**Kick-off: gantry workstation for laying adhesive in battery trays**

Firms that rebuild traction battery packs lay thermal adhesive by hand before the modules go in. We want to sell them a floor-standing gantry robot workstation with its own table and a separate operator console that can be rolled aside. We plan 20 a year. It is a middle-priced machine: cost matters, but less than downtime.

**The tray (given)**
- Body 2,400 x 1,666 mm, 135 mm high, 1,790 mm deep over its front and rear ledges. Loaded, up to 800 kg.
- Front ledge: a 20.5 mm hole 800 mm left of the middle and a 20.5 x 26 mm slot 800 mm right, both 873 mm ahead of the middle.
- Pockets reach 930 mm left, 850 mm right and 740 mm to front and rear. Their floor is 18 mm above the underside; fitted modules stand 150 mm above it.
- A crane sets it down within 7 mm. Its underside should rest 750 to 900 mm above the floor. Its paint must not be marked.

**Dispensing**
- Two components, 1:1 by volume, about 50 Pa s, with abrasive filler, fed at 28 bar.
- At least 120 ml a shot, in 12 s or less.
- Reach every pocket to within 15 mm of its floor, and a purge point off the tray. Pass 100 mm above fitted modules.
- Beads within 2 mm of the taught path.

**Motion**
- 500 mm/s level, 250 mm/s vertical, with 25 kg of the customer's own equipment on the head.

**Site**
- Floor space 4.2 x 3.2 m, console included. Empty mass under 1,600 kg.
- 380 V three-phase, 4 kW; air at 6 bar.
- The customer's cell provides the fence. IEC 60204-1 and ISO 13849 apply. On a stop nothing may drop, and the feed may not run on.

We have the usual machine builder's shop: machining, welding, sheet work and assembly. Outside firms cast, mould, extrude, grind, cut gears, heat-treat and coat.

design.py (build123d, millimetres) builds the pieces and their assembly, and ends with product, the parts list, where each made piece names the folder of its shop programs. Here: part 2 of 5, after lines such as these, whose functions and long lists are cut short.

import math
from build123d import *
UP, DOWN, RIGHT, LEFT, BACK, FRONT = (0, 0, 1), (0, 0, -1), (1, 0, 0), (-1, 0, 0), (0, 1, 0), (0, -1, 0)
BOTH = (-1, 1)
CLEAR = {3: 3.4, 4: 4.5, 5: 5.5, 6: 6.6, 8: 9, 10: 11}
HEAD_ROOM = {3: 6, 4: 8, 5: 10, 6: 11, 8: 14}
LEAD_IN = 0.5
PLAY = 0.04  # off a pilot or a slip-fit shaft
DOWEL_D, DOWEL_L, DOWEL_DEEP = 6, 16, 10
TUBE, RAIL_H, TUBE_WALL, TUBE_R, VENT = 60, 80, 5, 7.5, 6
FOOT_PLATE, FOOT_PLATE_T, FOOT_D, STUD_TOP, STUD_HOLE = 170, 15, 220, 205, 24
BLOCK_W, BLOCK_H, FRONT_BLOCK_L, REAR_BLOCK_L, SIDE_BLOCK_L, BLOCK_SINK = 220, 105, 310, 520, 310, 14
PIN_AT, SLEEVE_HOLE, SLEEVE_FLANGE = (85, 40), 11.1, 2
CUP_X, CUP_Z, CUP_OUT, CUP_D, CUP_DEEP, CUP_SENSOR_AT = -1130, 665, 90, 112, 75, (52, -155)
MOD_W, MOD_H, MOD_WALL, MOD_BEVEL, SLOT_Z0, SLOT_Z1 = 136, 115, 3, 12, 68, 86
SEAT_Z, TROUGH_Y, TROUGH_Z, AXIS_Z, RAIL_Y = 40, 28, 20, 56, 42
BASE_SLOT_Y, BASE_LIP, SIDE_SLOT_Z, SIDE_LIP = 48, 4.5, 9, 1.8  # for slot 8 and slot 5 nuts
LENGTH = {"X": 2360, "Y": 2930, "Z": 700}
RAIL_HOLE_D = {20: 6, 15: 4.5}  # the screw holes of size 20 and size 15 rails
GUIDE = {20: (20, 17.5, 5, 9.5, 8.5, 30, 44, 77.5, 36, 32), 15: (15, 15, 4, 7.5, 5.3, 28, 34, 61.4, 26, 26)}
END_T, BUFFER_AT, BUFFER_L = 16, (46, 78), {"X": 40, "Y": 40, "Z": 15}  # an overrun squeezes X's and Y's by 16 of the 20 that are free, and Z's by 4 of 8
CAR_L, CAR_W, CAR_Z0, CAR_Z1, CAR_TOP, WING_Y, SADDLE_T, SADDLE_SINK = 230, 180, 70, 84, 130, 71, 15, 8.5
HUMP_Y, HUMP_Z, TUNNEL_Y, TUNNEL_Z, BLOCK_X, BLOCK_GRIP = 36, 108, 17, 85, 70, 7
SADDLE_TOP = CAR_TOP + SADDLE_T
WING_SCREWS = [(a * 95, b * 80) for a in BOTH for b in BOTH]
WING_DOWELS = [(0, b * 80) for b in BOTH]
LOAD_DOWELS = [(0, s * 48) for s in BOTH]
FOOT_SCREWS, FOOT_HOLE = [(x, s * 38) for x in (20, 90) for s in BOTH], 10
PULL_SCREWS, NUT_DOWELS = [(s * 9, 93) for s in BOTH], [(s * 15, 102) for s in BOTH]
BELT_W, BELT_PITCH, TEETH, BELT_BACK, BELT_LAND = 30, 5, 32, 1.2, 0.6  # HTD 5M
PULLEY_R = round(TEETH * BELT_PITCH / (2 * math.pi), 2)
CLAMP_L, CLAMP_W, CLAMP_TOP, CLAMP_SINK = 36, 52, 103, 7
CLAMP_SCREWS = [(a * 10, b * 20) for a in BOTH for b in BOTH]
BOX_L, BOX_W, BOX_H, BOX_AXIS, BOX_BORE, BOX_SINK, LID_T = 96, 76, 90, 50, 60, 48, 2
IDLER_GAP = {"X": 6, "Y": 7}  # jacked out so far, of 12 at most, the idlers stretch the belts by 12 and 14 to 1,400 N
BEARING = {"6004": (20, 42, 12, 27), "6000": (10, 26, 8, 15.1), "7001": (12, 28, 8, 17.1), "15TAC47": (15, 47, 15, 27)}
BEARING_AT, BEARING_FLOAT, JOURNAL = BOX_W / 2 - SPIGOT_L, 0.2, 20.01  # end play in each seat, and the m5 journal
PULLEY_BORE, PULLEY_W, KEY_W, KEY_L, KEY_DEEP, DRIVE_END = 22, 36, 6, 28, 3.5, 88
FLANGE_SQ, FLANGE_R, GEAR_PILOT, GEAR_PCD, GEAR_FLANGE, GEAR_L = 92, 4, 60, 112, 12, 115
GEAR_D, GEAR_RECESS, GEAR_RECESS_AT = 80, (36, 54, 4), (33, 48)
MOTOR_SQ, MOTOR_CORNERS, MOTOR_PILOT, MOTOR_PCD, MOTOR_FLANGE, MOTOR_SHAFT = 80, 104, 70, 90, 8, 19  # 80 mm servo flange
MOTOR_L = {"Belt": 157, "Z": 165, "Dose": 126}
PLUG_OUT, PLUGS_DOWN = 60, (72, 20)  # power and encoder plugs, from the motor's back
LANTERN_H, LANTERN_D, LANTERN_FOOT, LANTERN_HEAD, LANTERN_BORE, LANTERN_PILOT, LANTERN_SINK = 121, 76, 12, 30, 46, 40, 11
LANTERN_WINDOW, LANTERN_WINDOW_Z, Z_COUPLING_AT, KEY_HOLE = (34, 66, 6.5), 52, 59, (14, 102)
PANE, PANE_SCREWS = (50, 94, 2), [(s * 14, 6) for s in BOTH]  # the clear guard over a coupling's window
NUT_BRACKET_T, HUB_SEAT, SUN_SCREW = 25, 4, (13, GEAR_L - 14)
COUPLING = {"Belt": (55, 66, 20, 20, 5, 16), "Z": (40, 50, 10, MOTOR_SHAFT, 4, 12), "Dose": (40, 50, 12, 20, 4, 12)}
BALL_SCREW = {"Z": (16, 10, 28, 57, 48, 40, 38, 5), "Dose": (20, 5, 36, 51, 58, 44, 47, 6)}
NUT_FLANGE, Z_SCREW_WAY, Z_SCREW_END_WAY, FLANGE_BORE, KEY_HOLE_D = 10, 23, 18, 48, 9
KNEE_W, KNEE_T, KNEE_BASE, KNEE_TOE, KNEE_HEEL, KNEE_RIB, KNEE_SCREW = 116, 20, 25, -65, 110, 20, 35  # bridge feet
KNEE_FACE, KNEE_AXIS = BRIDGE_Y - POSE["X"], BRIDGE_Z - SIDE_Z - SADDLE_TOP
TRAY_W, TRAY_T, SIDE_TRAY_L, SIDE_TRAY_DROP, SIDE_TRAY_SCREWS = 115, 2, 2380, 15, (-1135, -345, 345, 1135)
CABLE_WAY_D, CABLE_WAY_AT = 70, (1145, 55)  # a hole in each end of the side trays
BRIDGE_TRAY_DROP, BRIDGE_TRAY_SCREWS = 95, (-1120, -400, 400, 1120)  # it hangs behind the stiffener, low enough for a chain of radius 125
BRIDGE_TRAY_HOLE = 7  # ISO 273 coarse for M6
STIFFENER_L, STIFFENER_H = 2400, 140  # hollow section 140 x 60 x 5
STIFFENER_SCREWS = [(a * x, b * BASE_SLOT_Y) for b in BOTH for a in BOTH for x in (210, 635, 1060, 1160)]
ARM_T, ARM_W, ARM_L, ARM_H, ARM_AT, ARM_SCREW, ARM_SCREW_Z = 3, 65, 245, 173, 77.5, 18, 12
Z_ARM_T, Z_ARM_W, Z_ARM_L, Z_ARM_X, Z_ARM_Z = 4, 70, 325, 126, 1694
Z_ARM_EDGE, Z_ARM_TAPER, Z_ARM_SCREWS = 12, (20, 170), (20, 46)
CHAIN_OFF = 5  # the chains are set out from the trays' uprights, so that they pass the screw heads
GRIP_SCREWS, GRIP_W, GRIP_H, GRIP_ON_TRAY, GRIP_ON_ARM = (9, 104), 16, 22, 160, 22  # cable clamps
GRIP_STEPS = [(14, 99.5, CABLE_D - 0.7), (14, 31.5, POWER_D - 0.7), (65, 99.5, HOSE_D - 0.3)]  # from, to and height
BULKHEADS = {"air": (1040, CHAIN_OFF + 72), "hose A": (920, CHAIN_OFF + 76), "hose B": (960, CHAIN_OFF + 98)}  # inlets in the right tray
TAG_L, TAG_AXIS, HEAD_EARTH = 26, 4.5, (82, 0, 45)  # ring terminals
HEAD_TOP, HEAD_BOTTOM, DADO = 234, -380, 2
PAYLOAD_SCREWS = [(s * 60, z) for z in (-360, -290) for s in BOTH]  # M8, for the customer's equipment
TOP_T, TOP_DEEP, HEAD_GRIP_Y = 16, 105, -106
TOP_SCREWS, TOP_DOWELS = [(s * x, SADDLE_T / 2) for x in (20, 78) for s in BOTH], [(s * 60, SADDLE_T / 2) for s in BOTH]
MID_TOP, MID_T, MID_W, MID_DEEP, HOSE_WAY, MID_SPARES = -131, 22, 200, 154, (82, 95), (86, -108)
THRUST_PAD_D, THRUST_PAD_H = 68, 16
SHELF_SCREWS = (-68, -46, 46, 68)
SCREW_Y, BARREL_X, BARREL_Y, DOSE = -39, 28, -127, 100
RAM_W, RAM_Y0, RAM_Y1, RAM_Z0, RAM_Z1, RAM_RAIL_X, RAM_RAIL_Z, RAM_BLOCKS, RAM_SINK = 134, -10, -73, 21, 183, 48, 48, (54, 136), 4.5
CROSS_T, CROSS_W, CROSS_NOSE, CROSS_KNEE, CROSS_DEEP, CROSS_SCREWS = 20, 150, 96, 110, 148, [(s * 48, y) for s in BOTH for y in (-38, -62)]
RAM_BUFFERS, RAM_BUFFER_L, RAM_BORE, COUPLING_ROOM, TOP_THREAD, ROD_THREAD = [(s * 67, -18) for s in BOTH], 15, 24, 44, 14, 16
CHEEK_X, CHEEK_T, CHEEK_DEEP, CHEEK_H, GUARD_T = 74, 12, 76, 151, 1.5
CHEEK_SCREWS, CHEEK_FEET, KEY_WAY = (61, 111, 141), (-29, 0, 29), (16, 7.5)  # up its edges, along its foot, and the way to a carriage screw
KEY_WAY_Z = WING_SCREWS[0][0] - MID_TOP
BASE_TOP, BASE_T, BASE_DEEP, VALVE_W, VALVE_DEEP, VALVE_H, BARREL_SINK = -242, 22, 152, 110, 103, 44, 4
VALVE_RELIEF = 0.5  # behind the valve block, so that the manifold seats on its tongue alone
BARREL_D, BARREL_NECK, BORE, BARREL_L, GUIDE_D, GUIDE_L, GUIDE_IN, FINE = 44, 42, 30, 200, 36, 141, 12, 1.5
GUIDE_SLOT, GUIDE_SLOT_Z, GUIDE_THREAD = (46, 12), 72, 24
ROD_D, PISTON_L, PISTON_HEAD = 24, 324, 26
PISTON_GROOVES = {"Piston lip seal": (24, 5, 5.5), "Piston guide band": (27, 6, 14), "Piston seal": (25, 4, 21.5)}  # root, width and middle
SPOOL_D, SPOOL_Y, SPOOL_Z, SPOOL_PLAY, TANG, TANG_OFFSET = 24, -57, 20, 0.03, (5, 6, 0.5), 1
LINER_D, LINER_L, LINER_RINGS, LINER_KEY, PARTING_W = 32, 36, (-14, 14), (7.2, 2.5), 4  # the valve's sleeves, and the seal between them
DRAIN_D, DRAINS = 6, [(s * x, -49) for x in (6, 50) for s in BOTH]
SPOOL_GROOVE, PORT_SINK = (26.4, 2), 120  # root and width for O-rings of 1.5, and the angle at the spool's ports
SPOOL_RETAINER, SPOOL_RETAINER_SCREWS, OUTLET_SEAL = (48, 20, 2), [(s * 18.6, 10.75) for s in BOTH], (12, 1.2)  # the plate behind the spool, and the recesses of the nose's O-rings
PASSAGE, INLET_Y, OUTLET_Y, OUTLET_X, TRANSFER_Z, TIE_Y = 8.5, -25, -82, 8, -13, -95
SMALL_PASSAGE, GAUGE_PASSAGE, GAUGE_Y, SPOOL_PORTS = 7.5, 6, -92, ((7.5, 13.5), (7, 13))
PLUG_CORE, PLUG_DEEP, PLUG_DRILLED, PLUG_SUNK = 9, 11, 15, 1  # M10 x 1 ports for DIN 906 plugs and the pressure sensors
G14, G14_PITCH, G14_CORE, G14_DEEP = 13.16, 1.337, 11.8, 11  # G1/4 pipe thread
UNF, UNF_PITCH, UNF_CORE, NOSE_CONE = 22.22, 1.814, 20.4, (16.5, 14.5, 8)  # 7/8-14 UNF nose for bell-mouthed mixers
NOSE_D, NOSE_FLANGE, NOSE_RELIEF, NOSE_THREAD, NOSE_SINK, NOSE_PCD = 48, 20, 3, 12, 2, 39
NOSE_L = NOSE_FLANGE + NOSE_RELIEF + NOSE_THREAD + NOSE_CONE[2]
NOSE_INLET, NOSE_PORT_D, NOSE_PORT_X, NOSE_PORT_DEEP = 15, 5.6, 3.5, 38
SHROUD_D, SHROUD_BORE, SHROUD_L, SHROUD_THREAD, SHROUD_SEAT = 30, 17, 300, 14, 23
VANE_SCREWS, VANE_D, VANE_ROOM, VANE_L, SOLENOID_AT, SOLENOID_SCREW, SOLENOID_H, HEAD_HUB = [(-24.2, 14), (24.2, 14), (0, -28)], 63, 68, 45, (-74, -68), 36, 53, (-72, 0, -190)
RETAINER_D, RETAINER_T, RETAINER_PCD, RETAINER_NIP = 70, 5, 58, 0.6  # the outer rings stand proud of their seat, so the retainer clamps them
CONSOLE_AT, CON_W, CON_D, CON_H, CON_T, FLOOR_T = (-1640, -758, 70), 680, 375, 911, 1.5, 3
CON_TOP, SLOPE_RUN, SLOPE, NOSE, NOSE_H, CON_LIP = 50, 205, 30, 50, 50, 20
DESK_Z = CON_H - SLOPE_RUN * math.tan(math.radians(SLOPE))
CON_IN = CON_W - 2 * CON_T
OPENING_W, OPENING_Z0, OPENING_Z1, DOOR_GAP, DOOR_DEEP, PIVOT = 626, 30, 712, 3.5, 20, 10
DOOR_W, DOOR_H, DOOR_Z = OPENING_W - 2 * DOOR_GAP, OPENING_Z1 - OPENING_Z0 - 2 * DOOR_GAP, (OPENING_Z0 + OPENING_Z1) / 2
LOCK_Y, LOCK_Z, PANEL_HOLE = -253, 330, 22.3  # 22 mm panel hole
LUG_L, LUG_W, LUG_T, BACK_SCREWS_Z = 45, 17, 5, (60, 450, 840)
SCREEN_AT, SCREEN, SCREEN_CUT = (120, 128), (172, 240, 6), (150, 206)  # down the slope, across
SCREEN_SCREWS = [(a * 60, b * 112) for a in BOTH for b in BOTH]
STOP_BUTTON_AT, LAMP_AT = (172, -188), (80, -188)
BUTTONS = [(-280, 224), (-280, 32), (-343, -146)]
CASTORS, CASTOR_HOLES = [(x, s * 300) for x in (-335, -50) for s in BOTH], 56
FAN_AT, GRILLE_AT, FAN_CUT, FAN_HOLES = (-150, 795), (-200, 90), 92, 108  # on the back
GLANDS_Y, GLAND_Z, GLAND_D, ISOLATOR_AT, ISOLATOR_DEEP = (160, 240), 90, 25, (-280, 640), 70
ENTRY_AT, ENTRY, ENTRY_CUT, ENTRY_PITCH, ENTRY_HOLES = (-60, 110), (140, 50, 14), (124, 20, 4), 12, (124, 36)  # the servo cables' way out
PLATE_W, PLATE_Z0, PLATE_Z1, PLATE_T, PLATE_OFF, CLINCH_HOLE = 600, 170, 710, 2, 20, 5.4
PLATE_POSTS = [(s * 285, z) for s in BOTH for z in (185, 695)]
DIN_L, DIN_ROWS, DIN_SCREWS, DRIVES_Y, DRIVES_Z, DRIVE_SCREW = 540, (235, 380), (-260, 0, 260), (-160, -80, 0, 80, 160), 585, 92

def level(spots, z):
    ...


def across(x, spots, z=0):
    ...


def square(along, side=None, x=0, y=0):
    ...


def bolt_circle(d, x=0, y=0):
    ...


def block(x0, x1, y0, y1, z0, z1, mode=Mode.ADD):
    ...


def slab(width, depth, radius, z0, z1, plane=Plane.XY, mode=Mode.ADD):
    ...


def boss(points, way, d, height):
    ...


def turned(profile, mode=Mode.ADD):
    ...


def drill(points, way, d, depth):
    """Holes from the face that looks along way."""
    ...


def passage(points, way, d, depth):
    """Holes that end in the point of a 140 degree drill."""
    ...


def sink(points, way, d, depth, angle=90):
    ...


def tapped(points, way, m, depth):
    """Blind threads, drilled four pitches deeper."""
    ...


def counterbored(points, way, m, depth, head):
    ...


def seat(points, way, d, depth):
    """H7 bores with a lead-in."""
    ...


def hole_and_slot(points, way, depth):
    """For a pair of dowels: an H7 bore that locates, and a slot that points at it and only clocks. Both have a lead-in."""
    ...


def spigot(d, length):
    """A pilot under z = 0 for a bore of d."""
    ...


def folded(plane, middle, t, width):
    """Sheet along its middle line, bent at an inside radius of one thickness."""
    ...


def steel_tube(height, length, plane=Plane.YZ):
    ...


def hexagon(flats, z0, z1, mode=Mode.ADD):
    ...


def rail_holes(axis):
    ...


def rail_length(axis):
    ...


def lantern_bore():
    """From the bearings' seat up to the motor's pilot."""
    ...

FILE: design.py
def make_z_motor_housing():
    with BuildPart() as housing:
        slab(FLANGE_SQ, FLANGE_SQ, FLANGE_R, 0, LANTERN_FOOT)
        boss([(0, 0, 0)], UP, LANTERN_D, LANTERN_H)
        block(0, FLANGE_SQ / 2, -PANE[0] / 2, PANE[0] / 2, 0, LANTERN_H)  # a flat frame around the window, for the clear guard
        slab(FLANGE_SQ, FLANGE_SQ, FLANGE_R, LANTERN_H - LANTERN_HEAD, LANTERN_H)
        spigot(LANTERN_PILOT, -lantern_bore()[0][1])
        turned([(0, lantern_bore()[0][1]), *lantern_bore(), (0, LANTERN_H)], Mode.SUBTRACT)
        slab(*LANTERN_WINDOW, 0, LANTERN_D, Plane.YZ.shift_origin((0, 0, LANTERN_WINDOW_Z)), Mode.SUBTRACT)
        drill(across(FLANGE_SQ / 2, [KEY_HOLE]), RIGHT, KEY_HOLE_D, FLANGE_SQ / 2)  # for the key to the coupling's upper screw
        drill(level(bolt_circle(GEAR_PCD), 0), DOWN, CLEAR[6], LANTERN_H)  # through the head too, for the driver
        tapped(level(bolt_circle(MOTOR_PCD), LANTERN_H), UP, 6, 14)
        tapped(across(FLANGE_SQ / 2, PANE_SCREWS), RIGHT, 4, 9)
    return housing.part


def make_nut_bracket():
    body, _, flange, flats, pcd, m = BALL_SCREW["Z"][2:]
    with BuildPart() as bracket:
        block(0, NUT_BRACKET_T, -flats / 2, flats / 2, -flange / 2, HUMP_Z - AXIS_Z)
        fillet(bracket.edges().filter_by(Axis.X), 3)
        seat([(NUT_BRACKET_T, 0, 0)], RIGHT, body, NUT_BRACKET_T)
        tapped(across(NUT_BRACKET_T, bolt_circle(pcd)), RIGHT, m, 12)
        drill(across(NUT_BRACKET_T, PULL_SCREWS, -AXIS_Z), RIGHT, CLEAR[6], NUT_BRACKET_T)
        hole_and_slot(across(0, NUT_DOWELS, -AXIS_Z), LEFT, NUT_BRACKET_T)
        sink(across(NUT_BRACKET_T, NUT_DOWELS[:1], -AXIS_Z), RIGHT, DOWEL_D, LEAD_IN)
    return bracket.part


def knee_screws():
    return square(2 * KNEE_SCREW, 2 * BASE_SLOT_Y, 0, KNEE_AXIS)


def make_bridge_foot():
    """The bridge rests on the toe and is drawn against the upright."""
    back, top, ledge, relief = KNEE_FACE + KNEE_T, KNEE_AXIS + MOD_W / 2, KNEE_AXIS - MOD_W / 2, 21
    with BuildPart() as foot:
        with BuildSketch(Plane.XZ) as side:
            Polygon((KNEE_TOE, 0), (KNEE_HEEL, 0), (KNEE_HEEL, KNEE_BASE), (back, KNEE_BASE), (back, top), (KNEE_FACE, top), (KNEE_FACE, ledge), (KNEE_TOE, ledge), align=None)
            fillet(side.vertices().sort_by_distance((back, KNEE_BASE, 0))[0], relief / 2)
            with Locations((KNEE_FACE - relief / 2, ledge + 5)):
                SlotOverall(relief + 14, relief, rotation=90, mode=Mode.SUBTRACT)
        extrude(amount=KNEE_W / 2, both=True)
        with BuildSketch(Plane.XZ):
            Polygon((back, KNEE_BASE), (KNEE_HEEL, KNEE_BASE), (back, top), align=None)
        extrude(amount=KNEE_RIB / 2, both=True)
        drill(across(KNEE_FACE, knee_screws()), LEFT, CLEAR[8], KNEE_T)
        drill(level(FOOT_SCREWS, 0), DOWN, FOOT_HOLE, KNEE_BASE)
        hole_and_slot(level(LOAD_DOWELS, 0), DOWN, DOWEL_DEEP)
        for s in BOTH:
            tapped([(ARM_AT + a * ARM_SCREW, s * KNEE_W / 2, ARM_SCREW_Z) for a in BOTH], (0, s, 0), 5, 10)
    return foot.part


def make_bridge_stiffener():
    """The closed tube is screwed to both base slots, and takes the weight and the twist of the overhanging head."""
    with BuildPart() as tube:
        steel_tube(STIFFENER_H, STIFFENER_L)
        drill([(x, -TUBE / 2, z) for x, z in STIFFENER_SCREWS], FRONT, CLEAR[8], TUBE_WALL)
        drill([(x, TUBE / 2, z) for x, z in STIFFENER_SCREWS], BACK, HEAD_ROOM[8], TUBE_WALL)
        drill([(x, TUBE / 2, -BASE_SLOT_Y) for x in BRIDGE_TRAY_SCREWS], BACK, 6, TUBE_WALL)
    return tube.part


def cable_tray(length, drop, screws, hole, grip):
    """An angle along x: its screws lie on the x axis and its floor reaches out along y."""
    folded(Plane.YZ, [(TRAY_T / 2, 13), (TRAY_T / 2, TRAY_T / 2 - drop), (TRAY_W, TRAY_T / 2 - drop)], TRAY_T, length)
    drill([(x, TRAY_T, 0) for x in screws], BACK, hole, TRAY_T)
    drill([(grip, CHAIN_OFF + y, -drop) for y in GRIP_SCREWS], DOWN, CLEAR[4], TRAY_T)


def side_tray(grip):
    cable_tray(SIDE_TRAY_L, SIDE_TRAY_DROP, SIDE_TRAY_SCREWS, CLEAR[5], grip)
    drill([(s * CABLE_WAY_AT[0], CABLE_WAY_AT[1], -SIDE_TRAY_DROP) for s in BOTH], DOWN, CABLE_WAY_D, TRAY_T)


def make_left_cable_tray():
    with BuildPart() as tray:
        side_tray(-GRIP_ON_TRAY)
    return tray.part


def make_right_cable_tray():
    with BuildPart() as tray:
        side_tray(GRIP_ON_TRAY)
        drill(level(BULKHEADS.values(), -SIDE_TRAY_DROP), DOWN, 13.5, TRAY_T)
    return tray.part


def make_bridge_cable_tray():
    with BuildPart() as tray:
        cable_tray(STIFFENER_L, BRIDGE_TRAY_DROP, BRIDGE_TRAY_SCREWS, BRIDGE_TRAY_HOLE, GRIP_ON_TRAY)
    return tray.part


def make_x_cable_arm():
    with BuildPart() as arm:
        folded(Plane.YZ, [(-ARM_T / 2, -10), (-ARM_T / 2, ARM_H - ARM_T / 2), (ARM_L - ARM_T, ARM_H - ARM_T / 2)], ARM_T, ARM_W)
        drill([(s * ARM_SCREW, 0, 0) for s in BOTH], BACK, CLEAR[5], ARM_T)
        drill([(s * GRIP_ON_ARM, (KNEE_W + MOD_W) / 2 + CHAIN_OFF + y, ARM_H) for s in BOTH for y in GRIP_SCREWS], UP, CLEAR[4], ARM_T)
    return arm.part


def make_y_cable_arm():
    """x = 0 is the middle of the Z module."""
    root, inner, outer, t = BASE_SLOT_Y - Z_ARM_EDGE, Z_ARM_X - Z_ARM_W / 2, Z_ARM_X + Z_ARM_W / 2, Z_ARM_T
    with BuildPart() as arm:
        folded(Plane.YZ.offset((root + outer) / 2), [(t / 2, Z_ARM_SCREWS[1] + Z_ARM_EDGE), (t / 2, -t / 2), (Z_ARM_L, -t / 2)], t, outer - root)
        with BuildSketch():
            Polygon((root, Z_ARM_TAPER[0]), (inner, Z_ARM_TAPER[1]), (inner, Z_ARM_L), (root, Z_ARM_L), align=None)
        extrude(amount=-t, mode=Mode.SUBTRACT)
        drill([(BASE_SLOT_Y, t, z) for z in Z_ARM_SCREWS], BACK, CLEAR[6], t)
        drill([(Z_ARM_X, SADDLE_TOP + TUBE + CHAIN_OFF + y, 0) for y in GRIP_SCREWS], UP, CLEAR[4], t)
    return arm.part


def make_cable_clamp():
    """It is screwed down solid, and so squeezes the leads by a set amount."""
    with BuildPart() as clamp:
        block(-GRIP_W / 2, GRIP_W / 2, GRIP_SCREWS[0] - 5, GRIP_SCREWS[1] + 5, 0, GRIP_H)
        for y0, y1, height in GRIP_STEPS:
            block(-GRIP_W, GRIP_W, y0, y1, 0, height, Mode.SUBTRACT)
        drill([(0, y, GRIP_H) for y in GRIP_SCREWS], UP, CLEAR[4], GRIP_H)
    return clamp.part


# ---- Metering head

SHELVES = ((MID_TOP, MID_T), (BASE_TOP, BASE_T))  # top and thickness of what is let into the head plate
CHEEK_BACKS = [(s * CHEEK_X, MID_TOP + z) for z in CHEEK_SCREWS for s in BOTH]
CHEEK_SOLES = [(s * CHEEK_X, y - CHEEK_DEEP / 2) for y in CHEEK_FEET[:2] for s in BOTH]
GUARD_SCREWS = [(s * CHEEK_X, z) for z in CHEEK_SCREWS[::2] for s in BOTH]
HEAD_DOWELS = [(x, SADDLE_T, z) for z, x in WING_DOWELS]


def make_head_plate():
    with BuildPart() as plate:
        block(-CAR_W / 2, CAR_W / 2, 0, SADDLE_T, HEAD_BOTTOM, HEAD_TOP - TOP_T)
        tapped(level(TOP_SCREWS, HEAD_TOP - TOP_T), UP, 6, TOP_THREAD)
        seat(level(TOP_DOWELS, HEAD_TOP - TOP_T), UP, DOWEL_D, DOWEL_DEEP)
        for top, t in SHELVES:
            block(-CAR_W, CAR_W, 0, DADO, top - t, top + 0.1, Mode.SUBTRACT)
            counterbored([(x, SADDLE_T, top - t / 2) for x in SHELF_SCREWS], BACK, 6, SADDLE_T, 6.5)
        counterbored([(x, 0, z) for z, x in WING_SCREWS], FRONT, 8, SADDLE_T, SADDLE_SINK)
        hole_and_slot(HEAD_DOWELS, BACK, SADDLE_T)
        tapped([(s * RAM_RAIL_X, 0, RAM_RAIL_Z + z) for z in rail_holes("Ram") for s in BOTH], FRONT, 4, 9)
        counterbored([(x, SADDLE_T, z) for x, z in CHEEK_BACKS], BACK, 6, SADDLE_T, 6.5)
        drill([HEAD_HUB, HEAD_EARTH], FRONT, 6, SADDLE_T)
        drill([(x, 0, z) for x, z in PAYLOAD_SCREWS], FRONT, 8, SADDLE_T)
    return plate.part


def shelf(width, deep, t):
    """A level plate with its top at z = 0, screwed from behind."""
    with BuildSketch() as plan:
        with Locations((0, DADO)):
            Rectangle(width, deep + DADO, align=(Align.CENTER, Align.MAX))
        chamfer(plan.vertices().group_by(Axis.Y)[0], 4)
    extrude(plan.sketch, amount=-t)
    tapped([(x, DADO, -t / 2) for x in SHELF_SCREWS], BACK, 6, 15)


def make_motor_plate():
    with BuildPart() as plate:
        block(-CAR_W / 2, CAR_W / 2, -TOP_DEEP, SADDLE_T, -TOP_T, 0)
        chamfer(plate.edges().filter_by(Axis.Z).group_by(Axis.Y)[0], 4)
        counterbored(level(TOP_SCREWS, 0), UP, 6, TOP_T, 7)
        hole_and_slot(level(TOP_DOWELS, -TOP_T), DOWN, TOP_T)
        seat([(0, SCREW_Y, 0)], UP, GEAR_PILOT, TOP_T)
        drill(level(bolt_circle(GEAR_PCD, 0, SCREW_Y) + RAM_BUFFERS, 0), UP, 6, TOP_T)
        tapped([(CAR_W / 2, HEAD_GRIP_Y + y, -TOP_T / 2) for y in GRIP_SCREWS], RIGHT, 4, 15)
    return plate.part


def spare_threads():
    """Mouth and way of the threads for a camera or a height sensor."""
    x, y = MID_SPARES
    return [hole for s in BOTH for hole in (((s * x, -MID_DEEP, -MID_T / 2), FRONT), ((s * MID_W / 2, y, -MID_T / 2), (s, 0, 0)))]


def make_middle_plate():
    outside, width = BEARING["15TAC47"][1:3]
    with BuildPart() as plate:
        shelf(MID_W, MID_DEEP, MID_T)
        boss([(0, SCREW_Y, 0)], UP, THRUST_PAD_D, THRUST_PAD_H)
        slab(2 * (MID_W - HOSE_WAY[0]), 2 * HOSE_WAY[1], 11, -MID_T, 0, Plane((MID_W, 0, 0)), Mode.SUBTRACT)  # hose way
        seat([(s * BARREL_X, BARREL_Y, -MID_T) for s in BOTH], DOWN, BARREL_NECK, MID_T)
        seat([(0, SCREW_Y, -MID_T)], DOWN, outside, 2 * width - RETAINER_NIP)
        drill([(0, SCREW_Y, THRUST_PAD_H)], UP, outside - 6, THRUST_PAD_H)
        counterbored([(0, TIE_Y, 0)], UP, 8, MID_T, 9)
        counterbored(level(CHEEK_SOLES, -MID_T), DOWN, 6, MID_T, 7)
        tapped(level(bolt_circle(RETAINER_PCD, 0, SCREW_Y), -MID_T), DOWN, 4, 9)
        for mouth, way in spare_threads():
            tapped([mouth], way, 6, 12)
    return plate.part


def make_bearing_retainer():
    with BuildPart() as ring:
        boss([(0, 0, 0)], UP, RETAINER_D, RETAINER_T)
        Hole(BEARING["15TAC47"][1] / 2 - 2.5)
        drill(level(bolt_circle(RETAINER_PCD), RETAINER_T), UP, 5, RETAINER_T)
    return ring.part


def ram_screws():
    return [spot for s in BOTH for z in RAM_BLOCKS for spot in square(*GUIDE[15][8:], s * RAM_RAIL_X, z)]


def make_ram():
    """Its underside is z = 0."""
    body, length, _, _, pcd, m = BALL_SCREW["Dose"][2:]
    height = RAM_Z1 - RAM_Z0
    with BuildPart() as ram:
        block(-RAM_W / 2, RAM_W / 2, RAM_Y1, RAM_Y0, 0, height)
        for s in BOTH:
            block(s * (RAM_RAIL_X - 18), s * RAM_W, -GUIDE[15][5], 0, 0, height, Mode.SUBTRACT)
        counterbored([(x, RAM_Y1, z - RAM_Z0) for x, z in ram_screws()], FRONT, 4, -RAM_Y1, RAM_SINK)
        drill([(0, SCREW_Y, height)], UP, RAM_BORE, height)
        drill([(0, SCREW_Y, height)], UP, COUPLING_ROOM, 20)
        seat([(0, SCREW_Y, 0)], DOWN, body, length - NUT_FLANGE + 2)
        tapped(level(bolt_circle(pcd, 0, SCREW_Y), 0), DOWN, m, 16)
        tapped(level(CROSS_SCREWS, height), UP, 8, 16)
    return ram.part


def make_crosshead():
    with BuildPart() as plate:
        with BuildSketch():
            Polygon((0, RAM_Y0), (0, -CROSS_DEEP), (CROSS_NOSE / 2, -CROSS_DEEP), (CROSS_W / 2, -CROSS_KNEE), (CROSS_W / 2, RAM_Y0), align=None)
            with Locations((RAM_RAIL_X, 0)):
                RectangleRounded(24, 38, 5.5, mode=Mode.SUBTRACT)
            mirror(about=Plane.YZ)
            SlotCenterToCenter(-2 * SCREW_Y, COUPLING_ROOM, rotation=90, mode=Mode.SUBTRACT)  # it slides off to the front when the pistons get new seals
        extrude(amount=CROSS_T)
        counterbored(level(CROSS_SCREWS + [(s * BARREL_X, BARREL_Y) for s in BOTH], CROSS_T), UP, 8, CROSS_T, 9)
    return plate.part


def make_head_cheek():
    """The two brace the middle plate against the head plate, and take the dosing force's moment. Turned about, it is the left one."""
    with BuildPart() as cheek:
        block(-CHEEK_T / 2, CHEEK_T / 2, -CHEEK_DEEP / 2, CHEEK_DEEP / 2, 0, CHEEK_H)
        block(CHEEK_T / 2 - KEY_WAY[1], CHEEK_T, -CHEEK_DEEP, CHEEK_DEEP, KEY_WAY_Z - KEY_WAY[0] / 2, KEY_WAY_Z + KEY_WAY[0] / 2, Mode.SUBTRACT)
        tapped([(0, y, 0) for y in CHEEK_FEET], DOWN, 6, 17)
        for s in BOTH:
            tapped([(0, s * CHEEK_DEEP / 2, z) for z in CHEEK_SCREWS], (0, s, 0), 6, 14)
    return cheek.part


def make_ram_guard():
    edge = CHEEK_X + CHEEK_T / 2
    with BuildPart() as guard:
        block(-edge, edge, 1, CHEEK_H, 0, GUARD_T)
        with Locations(*[(s * edge, KEY_WAY_Z) for s in BOTH]):
            Box(2 * KEY_WAY[1], KEY_WAY[0], 2 * GUARD_T, mode=Mode.SUBTRACT)
        drill(level(GUARD_SCREWS, GUARD_T), UP, CLEAR[6], GUARD_T)
    return guard.part


def barrel_outside():
    foot, neck, shoulder = BARREL_D / 2 - 0.05, BARREL_NECK / 2 - 0.05, MID_TOP - MID_T - BASE_TOP + BARREL_SINK
    return [(foot - LEAD_IN, 0), (foot, LEAD_IN), (foot, shoulder), (neck, shoulder), (neck, BARREL_L - LEAD_IN), (neck - LEAD_IN, BARREL_L)]


def barrel_inside(bore=BORE, thread=GUIDE_D):
    """O-ring seat, bore, the seals' lead-in, and the rod guide's M36 x 1.5."""
    floor = BARREL_L - GUIDE_IN - 5
    return [(18, 0), (18, 1.6), (bore / 2, 1.6), (bore / 2, floor - 4), (BORE / 2 + 1.2, floor), ((GUIDE_D - FINE) / 2, floor), ((GUIDE_D - FINE) / 2, floor + 4),
            (thread / 2, floor + 4), (thread / 2, BARREL_L)]


def make_metering_cylinder():
    with BuildPart() as barrel:
        turned(barrel_outside() + barrel_inside()[::-1])
    return barrel.part


PISTON = [(0, 0), (BORE / 2 - 1, 0), (BORE / 2 - 0.15, 1), (BORE / 2 - 0.15, PISTON_HEAD), (ROD_D / 2 - 0.05, PISTON_HEAD), (ROD_D / 2 - 0.05, PISTON_L - 1), (ROD_D / 2 - 1, PISTON_L), (0, PISTON_L)]


def groove(root, width, z):
    turned([(root / 2, z - width / 2), (root, z - width / 2), (root, z + width / 2), (root / 2, z + width / 2)], Mode.SUBTRACT)


def make_piston():
    with BuildPart() as piston:
        turned(PISTON)
        for root, width, z in PISTON_GROOVES.values():
            groove(root, width, z)
        tapped([(0, 0, PISTON_L)], UP, 8, ROD_THREAD)
    return piston.part


def make_rod_guide():
    with BuildPart() as guide:
        boss([(0, 0, 0)], UP, GUIDE_D, GUIDE_L)
        Hole(ROD_D / 2 + 0.05)
        chamfer(guide.edges().filter_by(GeomType.CIRCLE), 1)
        with BuildSketch(Plane.XZ):  # shows a leaking piston
            with Locations((0, GUIDE_SLOT_Z)):
                SlotOverall(*GUIDE_SLOT, rotation=90)
        extrude(amount=GUIDE_D, mode=Mode.SUBTRACT)
    return guide.part


def manifold_drillings():
    """Mouth, way and depth of the passages that are tapped M10 x 1 and shut."""
    return [hole for s in BOTH for hole in (
        ((s * BARREL_X, -BASE_DEEP, TRANSFER_Z), FRONT, BASE_DEEP + SPOOL_Y + 1),  # from the cylinder
        ((s * BARREL_X, SPOOL_Y, VALVE_H), UP, VALVE_H - TRANSFER_Z + 2),  # up to the spool
        ((s * BARREL_X, -VALVE_RELIEF, SPOOL_Z), BACK, 1 - OUTLET_Y - VALVE_RELIEF),  # inlet, spool, outlet
        ((s * VALVE_W / 2, OUTLET_Y, SPOOL_Z - 1), (s, 0, 0), VALVE_W / 2 - OUTLET_X + 1))]  # across to the mixer


def make_manifold():
    """The top of its base is z = 0."""
    with BuildPart() as manifold:
        shelf(CAR_W, BASE_DEEP, BASE_T)
        block(-VALVE_W / 2, VALVE_W / 2, -VALVE_DEEP, -VALVE_RELIEF, 0, VALVE_H)
        seat([(s * BARREL_X, BARREL_Y, 0) for s in BOTH], UP, BARREL_D, BARREL_SINK)
        drill([(s * BARREL_X, BARREL_Y, 0) for s in BOTH], UP, SMALL_PASSAGE, -TRANSFER_Z)
        drill([(CAR_W / 2, SPOOL_Y, SPOOL_Z)], RIGHT, VANE_ROOM, (CAR_W - VALVE_W) / 2)  # room for the actuator
        for s in BOTH:
            seat([(s * VALVE_W / 2, SPOOL_Y, SPOOL_Z)], (s, 0, 0), LINER_D, VALVE_W)
        drill(level(DRAINS, -BASE_T), DOWN, DRAIN_D, BASE_T + SPOOL_Z)  # each end of each sleeve drains by itself, so the components never meet
        for mouth, way, depth in manifold_drillings():
            drill([mouth], way, 10, PLUG_DEEP)
            drill([mouth], way, PLUG_CORE, PLUG_DRILLED)
            passage([mouth], way, SMALL_PASSAGE if way[1] == 0 else PASSAGE, depth)
        inlets, gauges = ([(s * BARREL_X, y, VALVE_H) for s in BOTH] for y in (INLET_Y, GAUGE_Y))
        drill(inlets, UP, G14, G14_DEEP)
        passage(inlets, UP, G14_CORE, VALVE_H - SPOOL_Z - 1)
        drill(gauges, UP, 10, PLUG_DEEP)
        passage(gauges, UP, PLUG_CORE, PLUG_DRILLED)
        drill(gauges, UP, GAUGE_PASSAGE, VALVE_H - TRANSFER_Z)  # the sensors read the cylinders, wherever the spool stands
        tapped([(0, TIE_Y, VALVE_H)], UP, 8, 14)
        seat([(0, OUTLET_Y, -BASE_T)], DOWN, NOSE_D, NOSE_SINK)
        tapped(level(bolt_circle(NOSE_PCD, 0, OUTLET_Y), NOSE_SINK - BASE_T), DOWN, 4, 12)
        passage([(s * OUTLET_X, OUTLET_Y, -BASE_T) for s in BOTH], DOWN, PASSAGE, BASE_T + SPOOL_Z + 1)
        for s, m, screws in ((-1, 4, SPOOL_RETAINER_SCREWS), (1, 5, VANE_SCREWS)):
            tapped([(s * VALVE_W / 2, SPOOL_Y + u, SPOOL_Z + v) for u, v in screws], (s, 0, 0), m, 12)
        tapped([(SOLENOID_AT[0], SOLENOID_AT[1] + s * SOLENOID_SCREW, 0) for s in BOTH], UP, 4, 9)
    return manifold.part


def liner_outside():
    r, end = (LINER_D - SPOOL_PLAY) / 2, LINER_L / 2
    return [(r - LEAD_IN, -end), (r, LEAD_IN - end), (r, end - LEAD_IN), (r - LEAD_IN, end)]


def liner_inside():
    r, end = SPOOL_D / 2, LINER_L / 2
    return [(r + LEAD_IN, end), (r, end - LEAD_IN), (r, LEAD_IN - end), (r + LEAD_IN, -end)]


def liner_mouth(way):
    return (way[0] * LINER_D / 2, way[1] * LINER_D / 2, 0)


def make_valve_sleeve():
    """The spool runs in one for each component. It is bonded in, which seals its ports from each other, and pushed out warm when it is worn."""
    with BuildPart() as sleeve:
        turned(liner_outside() + liner_inside())
        drill([(0, 0, z + SPOOL_GROOVE[1] / 2) for z in LINER_RINGS], UP, *SPOOL_GROOVE)
        for way in (LEFT, RIGHT, FRONT):  # outlet, inlet, cylinder
            drill([liner_mouth(way)], way, SMALL_PASSAGE, LINER_D / 2)
        drill([liner_mouth(BACK)], BACK, *LINER_KEY)
    return sleeve.part


def make_spool_retainer():
    length, width, t = SPOOL_RETAINER
    with BuildPart() as plate:
        slab(length, width, 4, 0, t, Plane((0, width / 2, 0)))
        drill(level(SPOOL_RETAINER_SCREWS, t), UP, CLEAR[4], t)
    return plate.part


def spool_profile(d=SPOOL_D - SPOOL_PLAY):
    end = VALVE_W / 2 - 0.2
    return [(0, -end), (d / 2 - 1, -end), (d / 2, 3 - end), (d / 2, end - 1), (d / 2 - 1, end), (0, end)]


def spool_mouths(way):
    return [(way[0] * SPOOL_D / 2, way[1] * SPOOL_D / 2, s * BARREL_X) for s in BOTH]


def make_valve_spool():
    """An elbow passage for each component. From 37 to 53 degrees all ports are shut, so the supply never reaches the mixer."""
    with BuildPart() as spool:
        turned(spool_profile())
        for way, (d, depth) in zip((LEFT, FRONT), SPOOL_PORTS):
            passage(spool_mouths(way), way, d, depth)
            sink(spool_mouths(way), way, d, LEAD_IN, PORT_SINK)  # ramps that lift the O-rings as the spool goes in
        slab(TANG[0], 2 * TANG[1], TANG[2], -SPOOL_D, SPOOL_D, Plane.XZ.shift_origin((TANG_OFFSET, 0, VALVE_W / 2)), Mode.SUBTRACT)  # off centre, so the actuator fits one way only
    return spool.part

def nose_profile():
    """From the tip: cone, thread, relief and flange."""
    rim, shoulder, relief = (NOSE_D - PLAY) / 2, NOSE_CONE[2] - NOSE_L, UNF / 2 - 1.4
    return [(0, -NOSE_L), (NOSE_CONE[1] / 2, -NOSE_L), (NOSE_CONE[0] / 2, shoulder), (UNF / 2 - 1, shoulder), (UNF / 2, shoulder + 1), (UNF / 2, shoulder + NOSE_THREAD),
            (relief, shoulder + NOSE_THREAD), (relief, -NOSE_FLANGE), (rim, -NOSE_FLANGE), (rim, -LEAD_IN), (rim - LEAD_IN, 0), (0, 0)]


def make_mixer_nose():
    """It keeps the components apart until they are in the mixer, whose bell seals on its cone at any angle."""
    inlets = [(s * OUTLET_X, 0, 0) for s in BOTH]
    with BuildPart() as nose:
        turned(nose_profile())
        drill(inlets, UP, *OUTLET_SEAL)
        passage(inlets, UP, PASSAGE, NOSE_INLET)
        passage([(s * NOSE_PORT_X, 0, -NOSE_L) for s in BOTH], DOWN, NOSE_PORT_D, NOSE_PORT_DEEP)
        drill(level(bolt_circle(NOSE_PCD), 0), UP, CLEAR[4], NOSE_FLANGE)
    return nose.part


SHROUD_OUTSIDE = [(SHROUD_D / 2 - 4, -SHROUD_L), (SHROUD_D / 2, 12 - SHROUD_L), (SHROUD_D / 2, -1), (SHROUD_D / 2 - 1, 0)]
SHROUD_INSIDE = [(UNF / 2, 0), (UNF / 2, -SHROUD_THREAD), (UNF_CORE / 2, -SHROUD_THREAD), (UNF_CORE / 2, -SHROUD_SEAT), (SHROUD_BORE / 2, -SHROUD_SEAT), (SHROUD_BORE / 2, -SHROUD_L)]


def make_mixer_shroud():
    """It draws the bell onto the nose, and backs the plastic tube down to its tip."""
    with BuildPart() as shroud:
        turned(SHROUD_OUTSIDE + SHROUD_INSIDE)
    return shroud.part


# ---- Console

def desk_line(inset):
    """From the rear top corner over the desk to under the nose."""
    shift = inset * math.tan(math.radians(SLOPE / 2))
    return [(-inset, CON_H - inset), (shift - CON_TOP, CON_H - inset), (shift - CON_TOP - SLOPE_RUN, DESK_Z - inset), (inset - CON_D - NOSE, DESK_Z - inset),
            (inset - CON_D - NOSE, DESK_Z - NOSE_H + inset)]


def on_slope(down, side):
    return Pos(-CON_TOP, side, CON_H) * Rot(0, -SLOPE, 0) * Pos(-down, 0, 0)


def console_side():
    with BuildSketch() as outline:
        Polygon((0, 0), *desk_line(0), (-CON_D, DESK_Z - NOSE_H), (-CON_D, 0), align=None)
        fillet(outline.vertices().filter_by(lambda v: v.Y > 0 and abs(v.X + CON_D) > 1), 2 * CON_T)
    extrude(outline.sketch, amount=CON_T)


def make_console_side():
    with BuildPart() as side:
        console_side()
    return side.part


def make_console_switch_side():
    with BuildPart() as side:
        console_side()
        drill(level([ISOLATOR_AT], CON_T), UP, PANEL_HOLE, CON_T)
    return side.part


def make_console_desk():
    line = desk_line(CON_T / 2)
    with BuildPart() as desk:
        folded(Plane.XZ, [(-CON_T / 2, CON_H - CON_LIP), *line, (CON_T - CON_D, line[-1][1])], CON_T, CON_IN)
        with Locations(on_slope(*SCREEN_AT)):
            Box(*SCREEN_CUT, 10, mode=Mode.SUBTRACT)
            with Locations(*SCREEN_SCREWS):
                Cylinder(CLEAR[4] / 2, 10, mode=Mode.SUBTRACT)
        with Locations(on_slope(*STOP_BUTTON_AT), on_slope(*LAMP_AT)):
            Cylinder(PANEL_HOLE / 2, 10, mode=Mode.SUBTRACT)
        drill(level(BUTTONS, DESK_Z), UP, PANEL_HOLE, CON_T)
    return desk.part


def make_console_front():
    with BuildPart() as front:
        block(-CON_IN / 2, CON_IN / 2, 0, DESK_Z - NOSE_H, 0, CON_T)
        block(-OPENING_W / 2, OPENING_W / 2, OPENING_Z0, OPENING_Z1, 0, CON_T, Mode.SUBTRACT)
    return front.part


def back_screws():
    return [(s * (CON_IN - LUG_W) / 2, z) for s in BOTH for z in BACK_SCREWS_Z]


def make_console_back():
    with BuildPart() as back:
        block(1 - CON_IN / 2, CON_IN / 2 - 1, 0, CON_H - CON_LIP - 1, 0, CON_T)
        drill(level(back_screws(), CON_T), UP, CLEAR[5], CON_T)
        drill(level(PLATE_POSTS, CON_T), UP, CLEAR[6], CON_T)
        drill([(y, GLAND_Z, CON_T) for y in GLANDS_Y], UP, GLAND_D + 0.4, CON_T)
        slab(*ENTRY_CUT, 0, CON_T, Plane((*ENTRY_AT, 0)), Mode.SUBTRACT)
        drill(level(square(*ENTRY_HOLES, *ENTRY_AT), CON_T), UP, CLEAR[4], CON_T)
        for y, z in (FAN_AT, GRILLE_AT):
            slab(FAN_CUT + 1, FAN_CUT + 1, 2, 0, CON_T, Plane((y, z, 0)), Mode.SUBTRACT)
            drill(level(square(FAN_HOLES, None, y, z), CON_T), UP, CLEAR[4], CON_T)
    return back.part


def castor_screws():
    return [spot for x, y in CASTORS for spot in square(CASTOR_HOLES, None, x, y)]


def make_console_floor():
    with BuildPart() as floor:
        block(CON_T - CON_D, -CON_T, -CON_IN / 2, CON_IN / 2, 0, FLOOR_T)
        drill(level(castor_screws(), FLOOR_T), UP, CLEAR[6], FLOOR_T)
    return floor.part


def make_console_lug():
    with BuildPart() as lug:
        block(-LUG_L / 2, LUG_L / 2, -LUG_W / 2, LUG_W / 2, -LUG_T, 0)
        Hole(2.5)  # M5
    return lug.part


def make_console_door():
    """Its face is x = 0."""
    with BuildPart() as door:
        for plane, span, width in ((Plane.XY, DOOR_W, DOOR_H), (Plane.XZ, DOOR_H, DOOR_W)):
            edge = (span - CON_T) / 2
            folded(plane, [(DOOR_DEEP, -edge), (CON_T / 2, -edge), (CON_T / 2, edge), (DOOR_DEEP, edge)], CON_T, width - 5 * CON_T)
        drill([(0, LOCK_Y, LOCK_Z - DOOR_Z)], LEFT, PANEL_HOLE, CON_T)
        for s in BOTH:
            drill([(PIVOT, DOOR_W / 2 - PIVOT, s * DOOR_H / 2)], (0, 0, s), 6.3, CON_T)
    return door.part


RAIL_FIXINGS = [(y, z) for y in DIN_SCREWS for z in DIN_ROWS]
DRIVE_FIXINGS = [(y, DRIVES_Z + s * DRIVE_SCREW) for y in DRIVES_Y for s in BOTH]


def make_backplate():
    with BuildPart() as plate:
        block(-PLATE_W / 2, PLATE_W / 2, PLATE_Z0, PLATE_Z1, 0, PLATE_T)
        drill(level(PLATE_POSTS, PLATE_T), UP, CLEAR[6], PLATE_T)
        drill(level(RAIL_FIXINGS + DRIVE_FIXINGS, PLATE_T), UP, CLINCH_HOLE, PLATE_T)
    return plate.part


# ---- Standard parts

def make_cap_screw(m, length):
    head, key = {3: (5.5, 2.5), 4: (7, 3), 5: (8.5, 4), 6: (10, 5), 8: (13, 6), 10: (16, 8)}[m]
    with BuildPart() as screw:
        turned([(0, -length), (m / 2, -length), (m / 2, 0), (head / 2, 0), (head / 2, m), (0, m)])
        hexagon(key, m / 2, m, Mode.SUBTRACT)
    return screw.part


def make_button_screw(m, length):
    head, key = {4: (7.6, 2.5), 5: (9.5, 3), 6: (10.5, 4)}[m]
    with BuildPart() as screw:
        turned([(0, -length), (m / 2, -length), (m / 2, 0), (head / 2, 0), (0.45 * head, 0.22 * m), (0.25 * head, 0.55 * m), (0, 0.55 * m)])
        hexagon(key, 0.2 * m, m, Mode.SUBTRACT)
    return screw.part


def make_deck_screw():
    with BuildPart() as screw:
        turned([(0, -30), (5, -30), (5, -6.2), (11.2, 0), (0, 0)])
        hexagon(6, -4.4, 0, Mode.SUBTRACT)
    return screw.part


def make_set_screw(m, length, dog=0):
    """A flat point, or a dog point of that length."""
    shoulder = (dog or 0.15 * m) - length
    with BuildPart() as screw:
        turned([(0, -length), (0.35 * m, -length), *[(0.35 * m, shoulder)] * bool(dog), (m / 2, shoulder), (m / 2, 0), (0, 0)])
        hexagon(m / 2, -4, 0, Mode.SUBTRACT)
    return screw.part


def make_pivot_screw():
    with BuildPart() as screw:
        turned([(0, -8), (2.5, -8), (2.5, 0), (3, 0), (3, 6), (5, 6), (5, 10.5), (0, 10.5)])
        hexagon(3, 8, 10.5, Mode.SUBTRACT)
    return screw.part


def make_nut(d, flats, height):
    with BuildPart() as nut:
        hexagon(flats, 0, height)
        Hole(d / 2)
    return nut.part


def make_lock_nut(d, flats, height):
    with BuildPart() as nut:
        hexagon(flats, 0, height - 1.8)
        boss([(0, 0, 0)], UP, 0.9 * flats, height)
        Hole(d / 2)
    return nut.part


def make_clinch_nut():
    with BuildPart() as nut:
        turned([(2, -0.9), (CLINCH_HOLE / 2, -0.9), (CLINCH_HOLE / 2, 0), (3.95, 0), (3.95, 2), (2, 2)])
    return nut.part


def make_ring(bore, outside, height):
    with BuildPart() as ring:
        boss([(0, 0, 0)], UP, outside, height)
        Hole(bore / 2)
    return ring.part


def make_block_sleeve():
    top = BLOCK_H - BLOCK_SINK
    with BuildPart() as sleeve:
        turned([(4.2, 0), (5.5, 0), (5.5, top), (6.8, top), (6.8, top + SLEEVE_FLANGE), (4.2, top + SLEEVE_FLANGE)])
    return sleeve.part


def make_shaft_nut(d, nose, outside):
    with BuildPart() as nut:
        turned([(d / 2, 0), (nose / 2, 0), (outside / 2, 2), (outside / 2, 8), (d / 2, 8)])
        with PolarLocations(outside / 2, 4):
            Box(3, 3, 20, mode=Mode.SUBTRACT)
    return nut.part


def make_slot_nut(m):
    length, width, thick = (12, 8.5, 4) if m == 5 else (22, 13.5, 6.4)
    with BuildPart() as nut:
        block(-length / 2, length / 2, -width / 2, width / 2, -thick, 0)
        block(-length / 2, length / 2, -0.29 * width, 0.29 * width, 0, 0.5 if m == 5 else 1.2)
        Hole(m / 2)
    return nut.part


def make_dowel(length):
    with BuildPart() as pin:
        boss([(0, 0, 0)], UP, DOWEL_D, length)
        chamfer(pin.edges().filter_by(GeomType.CIRCLE), 0.6)
    return pin.part


def make_key():
    with BuildPart() as key:
        with BuildSketch(Plane.YZ):
            SlotOverall(KEY_L, KEY_W, rotation=90)
        extrude(amount=KEY_W)
    return key.part


def make_o_ring(bore, cord):
    with BuildPart() as ring:
        Torus((bore + cord) / 2, cord / 2)
    return ring.part


def ball_track(r, width):
    return [(r, 0.3 * width), (r - 0.1 * width, 0.4 * width), (r - 0.1 * width, 0.6 * width), (r, 0.7 * width)]


def make_inner_ring(size):
    bore, _, width, race = BEARING[size]
    with BuildPart() as ring:
        turned([(bore / 2, 0), (race / 2, 0), *ball_track(race / 2, width), (race / 2, width), (bore / 2, width)])
    return ring.part


def make_outer_ring(size):
    _, outside, width, race = BEARING[size]
    r0, r1 = race / 2 + 0.02, outside / 2 - 3
    with BuildPart() as ring:
        turned([(r0, 0.3), (r1, 0.3), (r1, 0), (outside / 2, 0), (outside / 2, width), (r1, width), (r1, width - 0.3), (r0, width - 0.3), *ball_track(r0, width)[::-1]])
    return ring.part


def make_standoff(m, flats, length):
    with BuildPart() as post:
        hexagon(flats, 0, length)
        boss([(0, 0, 0)], DOWN, m, 8)
        drill([(0, 0, length)], UP, m, 14)
    return post.part


def make_buffer(length):
    with BuildPart() as buffer:
        turned([(0, -12), (3, -12), (3, 0), (10, 0), (10, length - 2), (8, length), (0, length)])
    return buffer.part


def make_levelling_foot():
    with BuildPart() as foot:
        turned([(0, 0), (FOOT_D / 2 - 8, 0), (FOOT_D / 2, 26), (FOOT_D / 2, 34), (FOOT_D / 2 - 8, 40), (40, 44), (30, 64), (10, 64), (10, STUD_TOP), (0, STUD_TOP)])
        hexagon(30, 64, 82)
        with Locations((0, 0, 46)):
            with PolarLocations(76, 6):
                Cylinder(14, 18)
    return foot.part


def make_purge_cup():
    r = CUP_D / 2
    with BuildPart() as cup:
        turned([(0, -CUP_DEEP), (r - 7, -CUP_DEEP), (r, 0), (r + 4, 0), (r + 4, 1), (r - 1, 1), (r - 8, 1 - CUP_DEEP), (0, 1 - CUP_DEEP)])
    return cup.part


# ---- Bought drive units

def rail_bar(size, length, play, mode):
    w, h = GUIDE[size][0] / 2 + play, GUIDE[size][1]
    half = [(w, 0), (w, 0.45 * h), (0.73 * w, 0.63 * h), (w, 0.8 * h), (w, h + play)]
    with BuildSketch(Plane.YZ) as section:
        Polygon(*half, *[(-y, z) for y, z in half[::-1]], align=None)
    extrude(section.sketch, amount=length / 2, both=True, mode=mode)


def make_guide_rail(size, axis):
    height, _, head, deep = GUIDE[size][1:5]
    with BuildPart() as rail:
        rail_bar(size, rail_length(axis), 0, Mode.ADD)
        with Locations(*[(x, 0, height) for x in rail_holes(axis)]):
            CounterBoreHole(RAIL_HOLE_D[size] / 2, head / 2, deep)
    return rail.part


def make_ball_block(size):
    m, _, _, height, width, length, along, side = GUIDE[size][2:]
    with BuildPart() as runner:
        block(-0.33 * length, 0.33 * length, -width / 2, width / 2, 4.6, height)
        block(-length / 2, length / 2, 0.7 - width / 2, width / 2 - 0.7, 4.6, height - 1.3)
        rail_bar(size, length, 0.15, Mode.SUBTRACT)
        boss([(length / 2, 0, height - 6)], RIGHT, 6, 6)  # grease nipple
        drill(level(square(along, side), height), UP, m, 6)
    return runner.part


def make_belt(axis):
    centres = LENGTH[axis] + 2 * (END_T + BOX_AXIS) + IDLER_GAP[axis]
    with BuildPart() as belt:
        with BuildSketch(Plane.XZ):
            SlotCenterToCenter(centres, 2 * (PULLEY_R + BELT_BACK))
            SlotCenterToCenter(centres, 2 * (PULLEY_R - BELT_LAND), mode=Mode.SUBTRACT)
        extrude(amount=BELT_W / 2, both=True)
    return belt.part


def make_pulley():
    r, face, bore = PULLEY_R - BELT_LAND, PULLEY_W / 2 - 2, PULLEY_BORE / 2
    with BuildPart() as pulley:
        turned([(bore, -face - 2), (28, -face - 2), (28, -face), (r, -face), (r, face), (28, face), (28, face + 2), (13.5, face + 2), (13.5, BEARING_AT), (bore, BEARING_AT)])
        with PolarLocations(r - 0.6, TEETH):
            Cylinder(1.55, 2 * face, mode=Mode.SUBTRACT)
        block(0, bore + 2.8, -KEY_W / 2, KEY_W / 2, -BEARING_AT, BEARING_AT, Mode.SUBTRACT)
    return pulley.part


def make_toothed_plate():
    with BuildPart() as plate:
        block(-CLAMP_L / 2, CLAMP_L / 2, -CLAMP_W / 2, CLAMP_W / 2, -8, 0)
        with GridLocations(BELT_PITCH, 1, 7, 1):
            Box(3.1, BELT_W + 1, 4.4, mode=Mode.SUBTRACT)
        drill(level(CLAMP_SCREWS, 0), UP, 5, 8)
    return plate.part


def hub_screws(kind):
    d, length = COUPLING[kind][:2]
    return [(0.35 * d, 7), (0.35 * d, length - 7)]


def slit_hub(r, m, y, z):
    """A slit along y, and the hole of the screw that draws it shut."""
    block(-0.75, 0.75, 0, r, z - 8, z + 8, Mode.SUBTRACT)
    drill([(r, y, z)], RIGHT, 1.5 * m + 1.3, r - HUB_SEAT)
    drill([(r, y, z)], RIGHT, CLEAR[m], r)
    drill([(r, y, z)], RIGHT, m, 2 * r)


def make_coupling(kind):
    """Two slit clamping hubs and the flexing middle."""
    d, length, low, high, m, _ = COUPLING[kind]
    r, hub = d / 2, 0.36 * length
    with BuildPart() as coupling:
        turned([(low / 2, 0), (r, 0), (r, hub), (r - 3, hub), (r - 3, length - hub), (r, length - hub), (r, length), (high / 2, length), (high / 2, length / 2 + 1), (low / 2, length / 2 - 1)])
        for y, z in hub_screws(kind):
            slit_hub(r, m, y, z)
    return coupling.part


def make_gearbox_case():
    with BuildPart() as case:
        slab(FLANGE_SQ, FLANGE_SQ, FLANGE_R, 0, GEAR_FLANGE)
        boss([(0, 0, 0)], UP, GEAR_D, GEAR_L)
        for s in BOTH:
            slab(*GEAR_RECESS, s * GEAR_RECESS_AT[0], s * GEAR_D, Plane.YZ.shift_origin((0, 0, GEAR_RECESS_AT[1])), Mode.SUBTRACT)
        slab(FLANGE_SQ, FLANGE_SQ, FLANGE_R, GEAR_L - 26, GEAR_L)
        spigot(GEAR_PILOT, 3)
        turned([(0, -3), (10.05, -3), (10.05, 24.9), (31, 24.9), (31, 59), (16.05, 59), (16.05, 90), (22, 90), (22, GEAR_L - 4), (MOTOR_PILOT / 2, GEAR_L - 4), (MOTOR_PILOT / 2, GEAR_L), (0, GEAR_L)], Mode.SUBTRACT)
        drill(level(bolt_circle(GEAR_PCD), 0), DOWN, CLEAR[6], GEAR_L)
        drill(level(bolt_circle(MOTOR_PCD), GEAR_L), UP, 6, 14)
        drill(across(FLANGE_SQ / 2, [SUN_SCREW]), RIGHT, 8, FLANGE_SQ / 2)
    return case.part


def make_gearbox_output():
    with BuildPart() as carrier:
        turned([(0, -40), (9.5, -40), (10, -39.5), (10, 25), (30, 25), (30, 39), (0, 39)])
        with Locations((0, 0, 48)):
            with PolarLocations(17.5, 3):
                Cylinder(12, 18)
    return carrier.part


def make_gearbox_input():
    with BuildPart() as sun:
        turned([(0, 40), (5, 40), (5, 60), (16, 60), (16, 93), (19, 93), (19, GEAR_L - 7), (MOTOR_SHAFT / 2, GEAR_L - 7), (MOTOR_SHAFT / 2, 78), (0, 78)])
        slit_hub(19, 4, *SUN_SCREW)
    return sun.part


def make_motor_case(kind):
    length = MOTOR_L[kind]
    with BuildPart() as case:
        with BuildSketch():
            Rectangle(MOTOR_SQ, MOTOR_SQ)
            with GridLocations(MOTOR_SQ, MOTOR_SQ, 2, 2):
                RectangleRounded(28, 28, 5.5, mode=Mode.SUBTRACT)
        extrude(amount=length)
        with BuildSketch(Plane.XY.offset(length - 34)):  # the encoder's cap is narrower on the small motor, and has a seam on the others
            Rectangle(MOTOR_SQ, MOTOR_SQ)
            RectangleRounded(*((62, 62, 20) if kind == "Dose" else (78, 78, 2)), mode=Mode.SUBTRACT)
        extrude(amount=34 if kind == "Dose" else 1, mode=Mode.SUBTRACT)
        chamfer(case.edges().group_by(Axis.Z)[-1], 2)
        with BuildSketch():
            Rectangle(MOTOR_SQ, MOTOR_SQ)
            Circle(MOTOR_CORNERS / 2, mode=Mode.INTERSECT)
        extrude(amount=MOTOR_FLANGE)
        spigot(MOTOR_PILOT, 3)
        boss([(PLUG_OUT, 0, length - down) for down in PLUGS_DOWN], LEFT, 22, 32)
        turned([(0, -3), (9.55, -3), (9.55, 19.9), (21, 19.9), (21, length - 49.9), (0, length - 49.9)], Mode.SUBTRACT)
        drill(level(bolt_circle(MOTOR_PCD), 0), DOWN, CLEAR[6], MOTOR_FLANGE)
    return case.part


def make_motor_rotor(kind):
    with BuildPart() as rotor:
        turned([(0, -35), (9, -35), (MOTOR_SHAFT / 2, -34.5), (MOTOR_SHAFT / 2, 20), (20, 20), (20, MOTOR_L[kind] - 50), (0, MOTOR_L[kind] - 50)])
    return rotor.part


Z_THREAD = LENGTH["Z"] + END_T - LANTERN_SINK + 2
DOSE_THREAD, DOSE_JOURNAL = 283, 41


def make_z_ball_screw():
    """The fixed bearings' shoulder is z = 0."""
    with BuildPart() as screw:
        turned([(0, -Z_THREAD - 10), (4.5, -Z_THREAD - 10), (5, -Z_THREAD - 9.5), (5, -Z_THREAD), (8, -Z_THREAD), (8, 0), (6, 0), (6, 28), (5, 29), (5, 91.5), (4.5, 92), (0, 92)])
    return screw.part
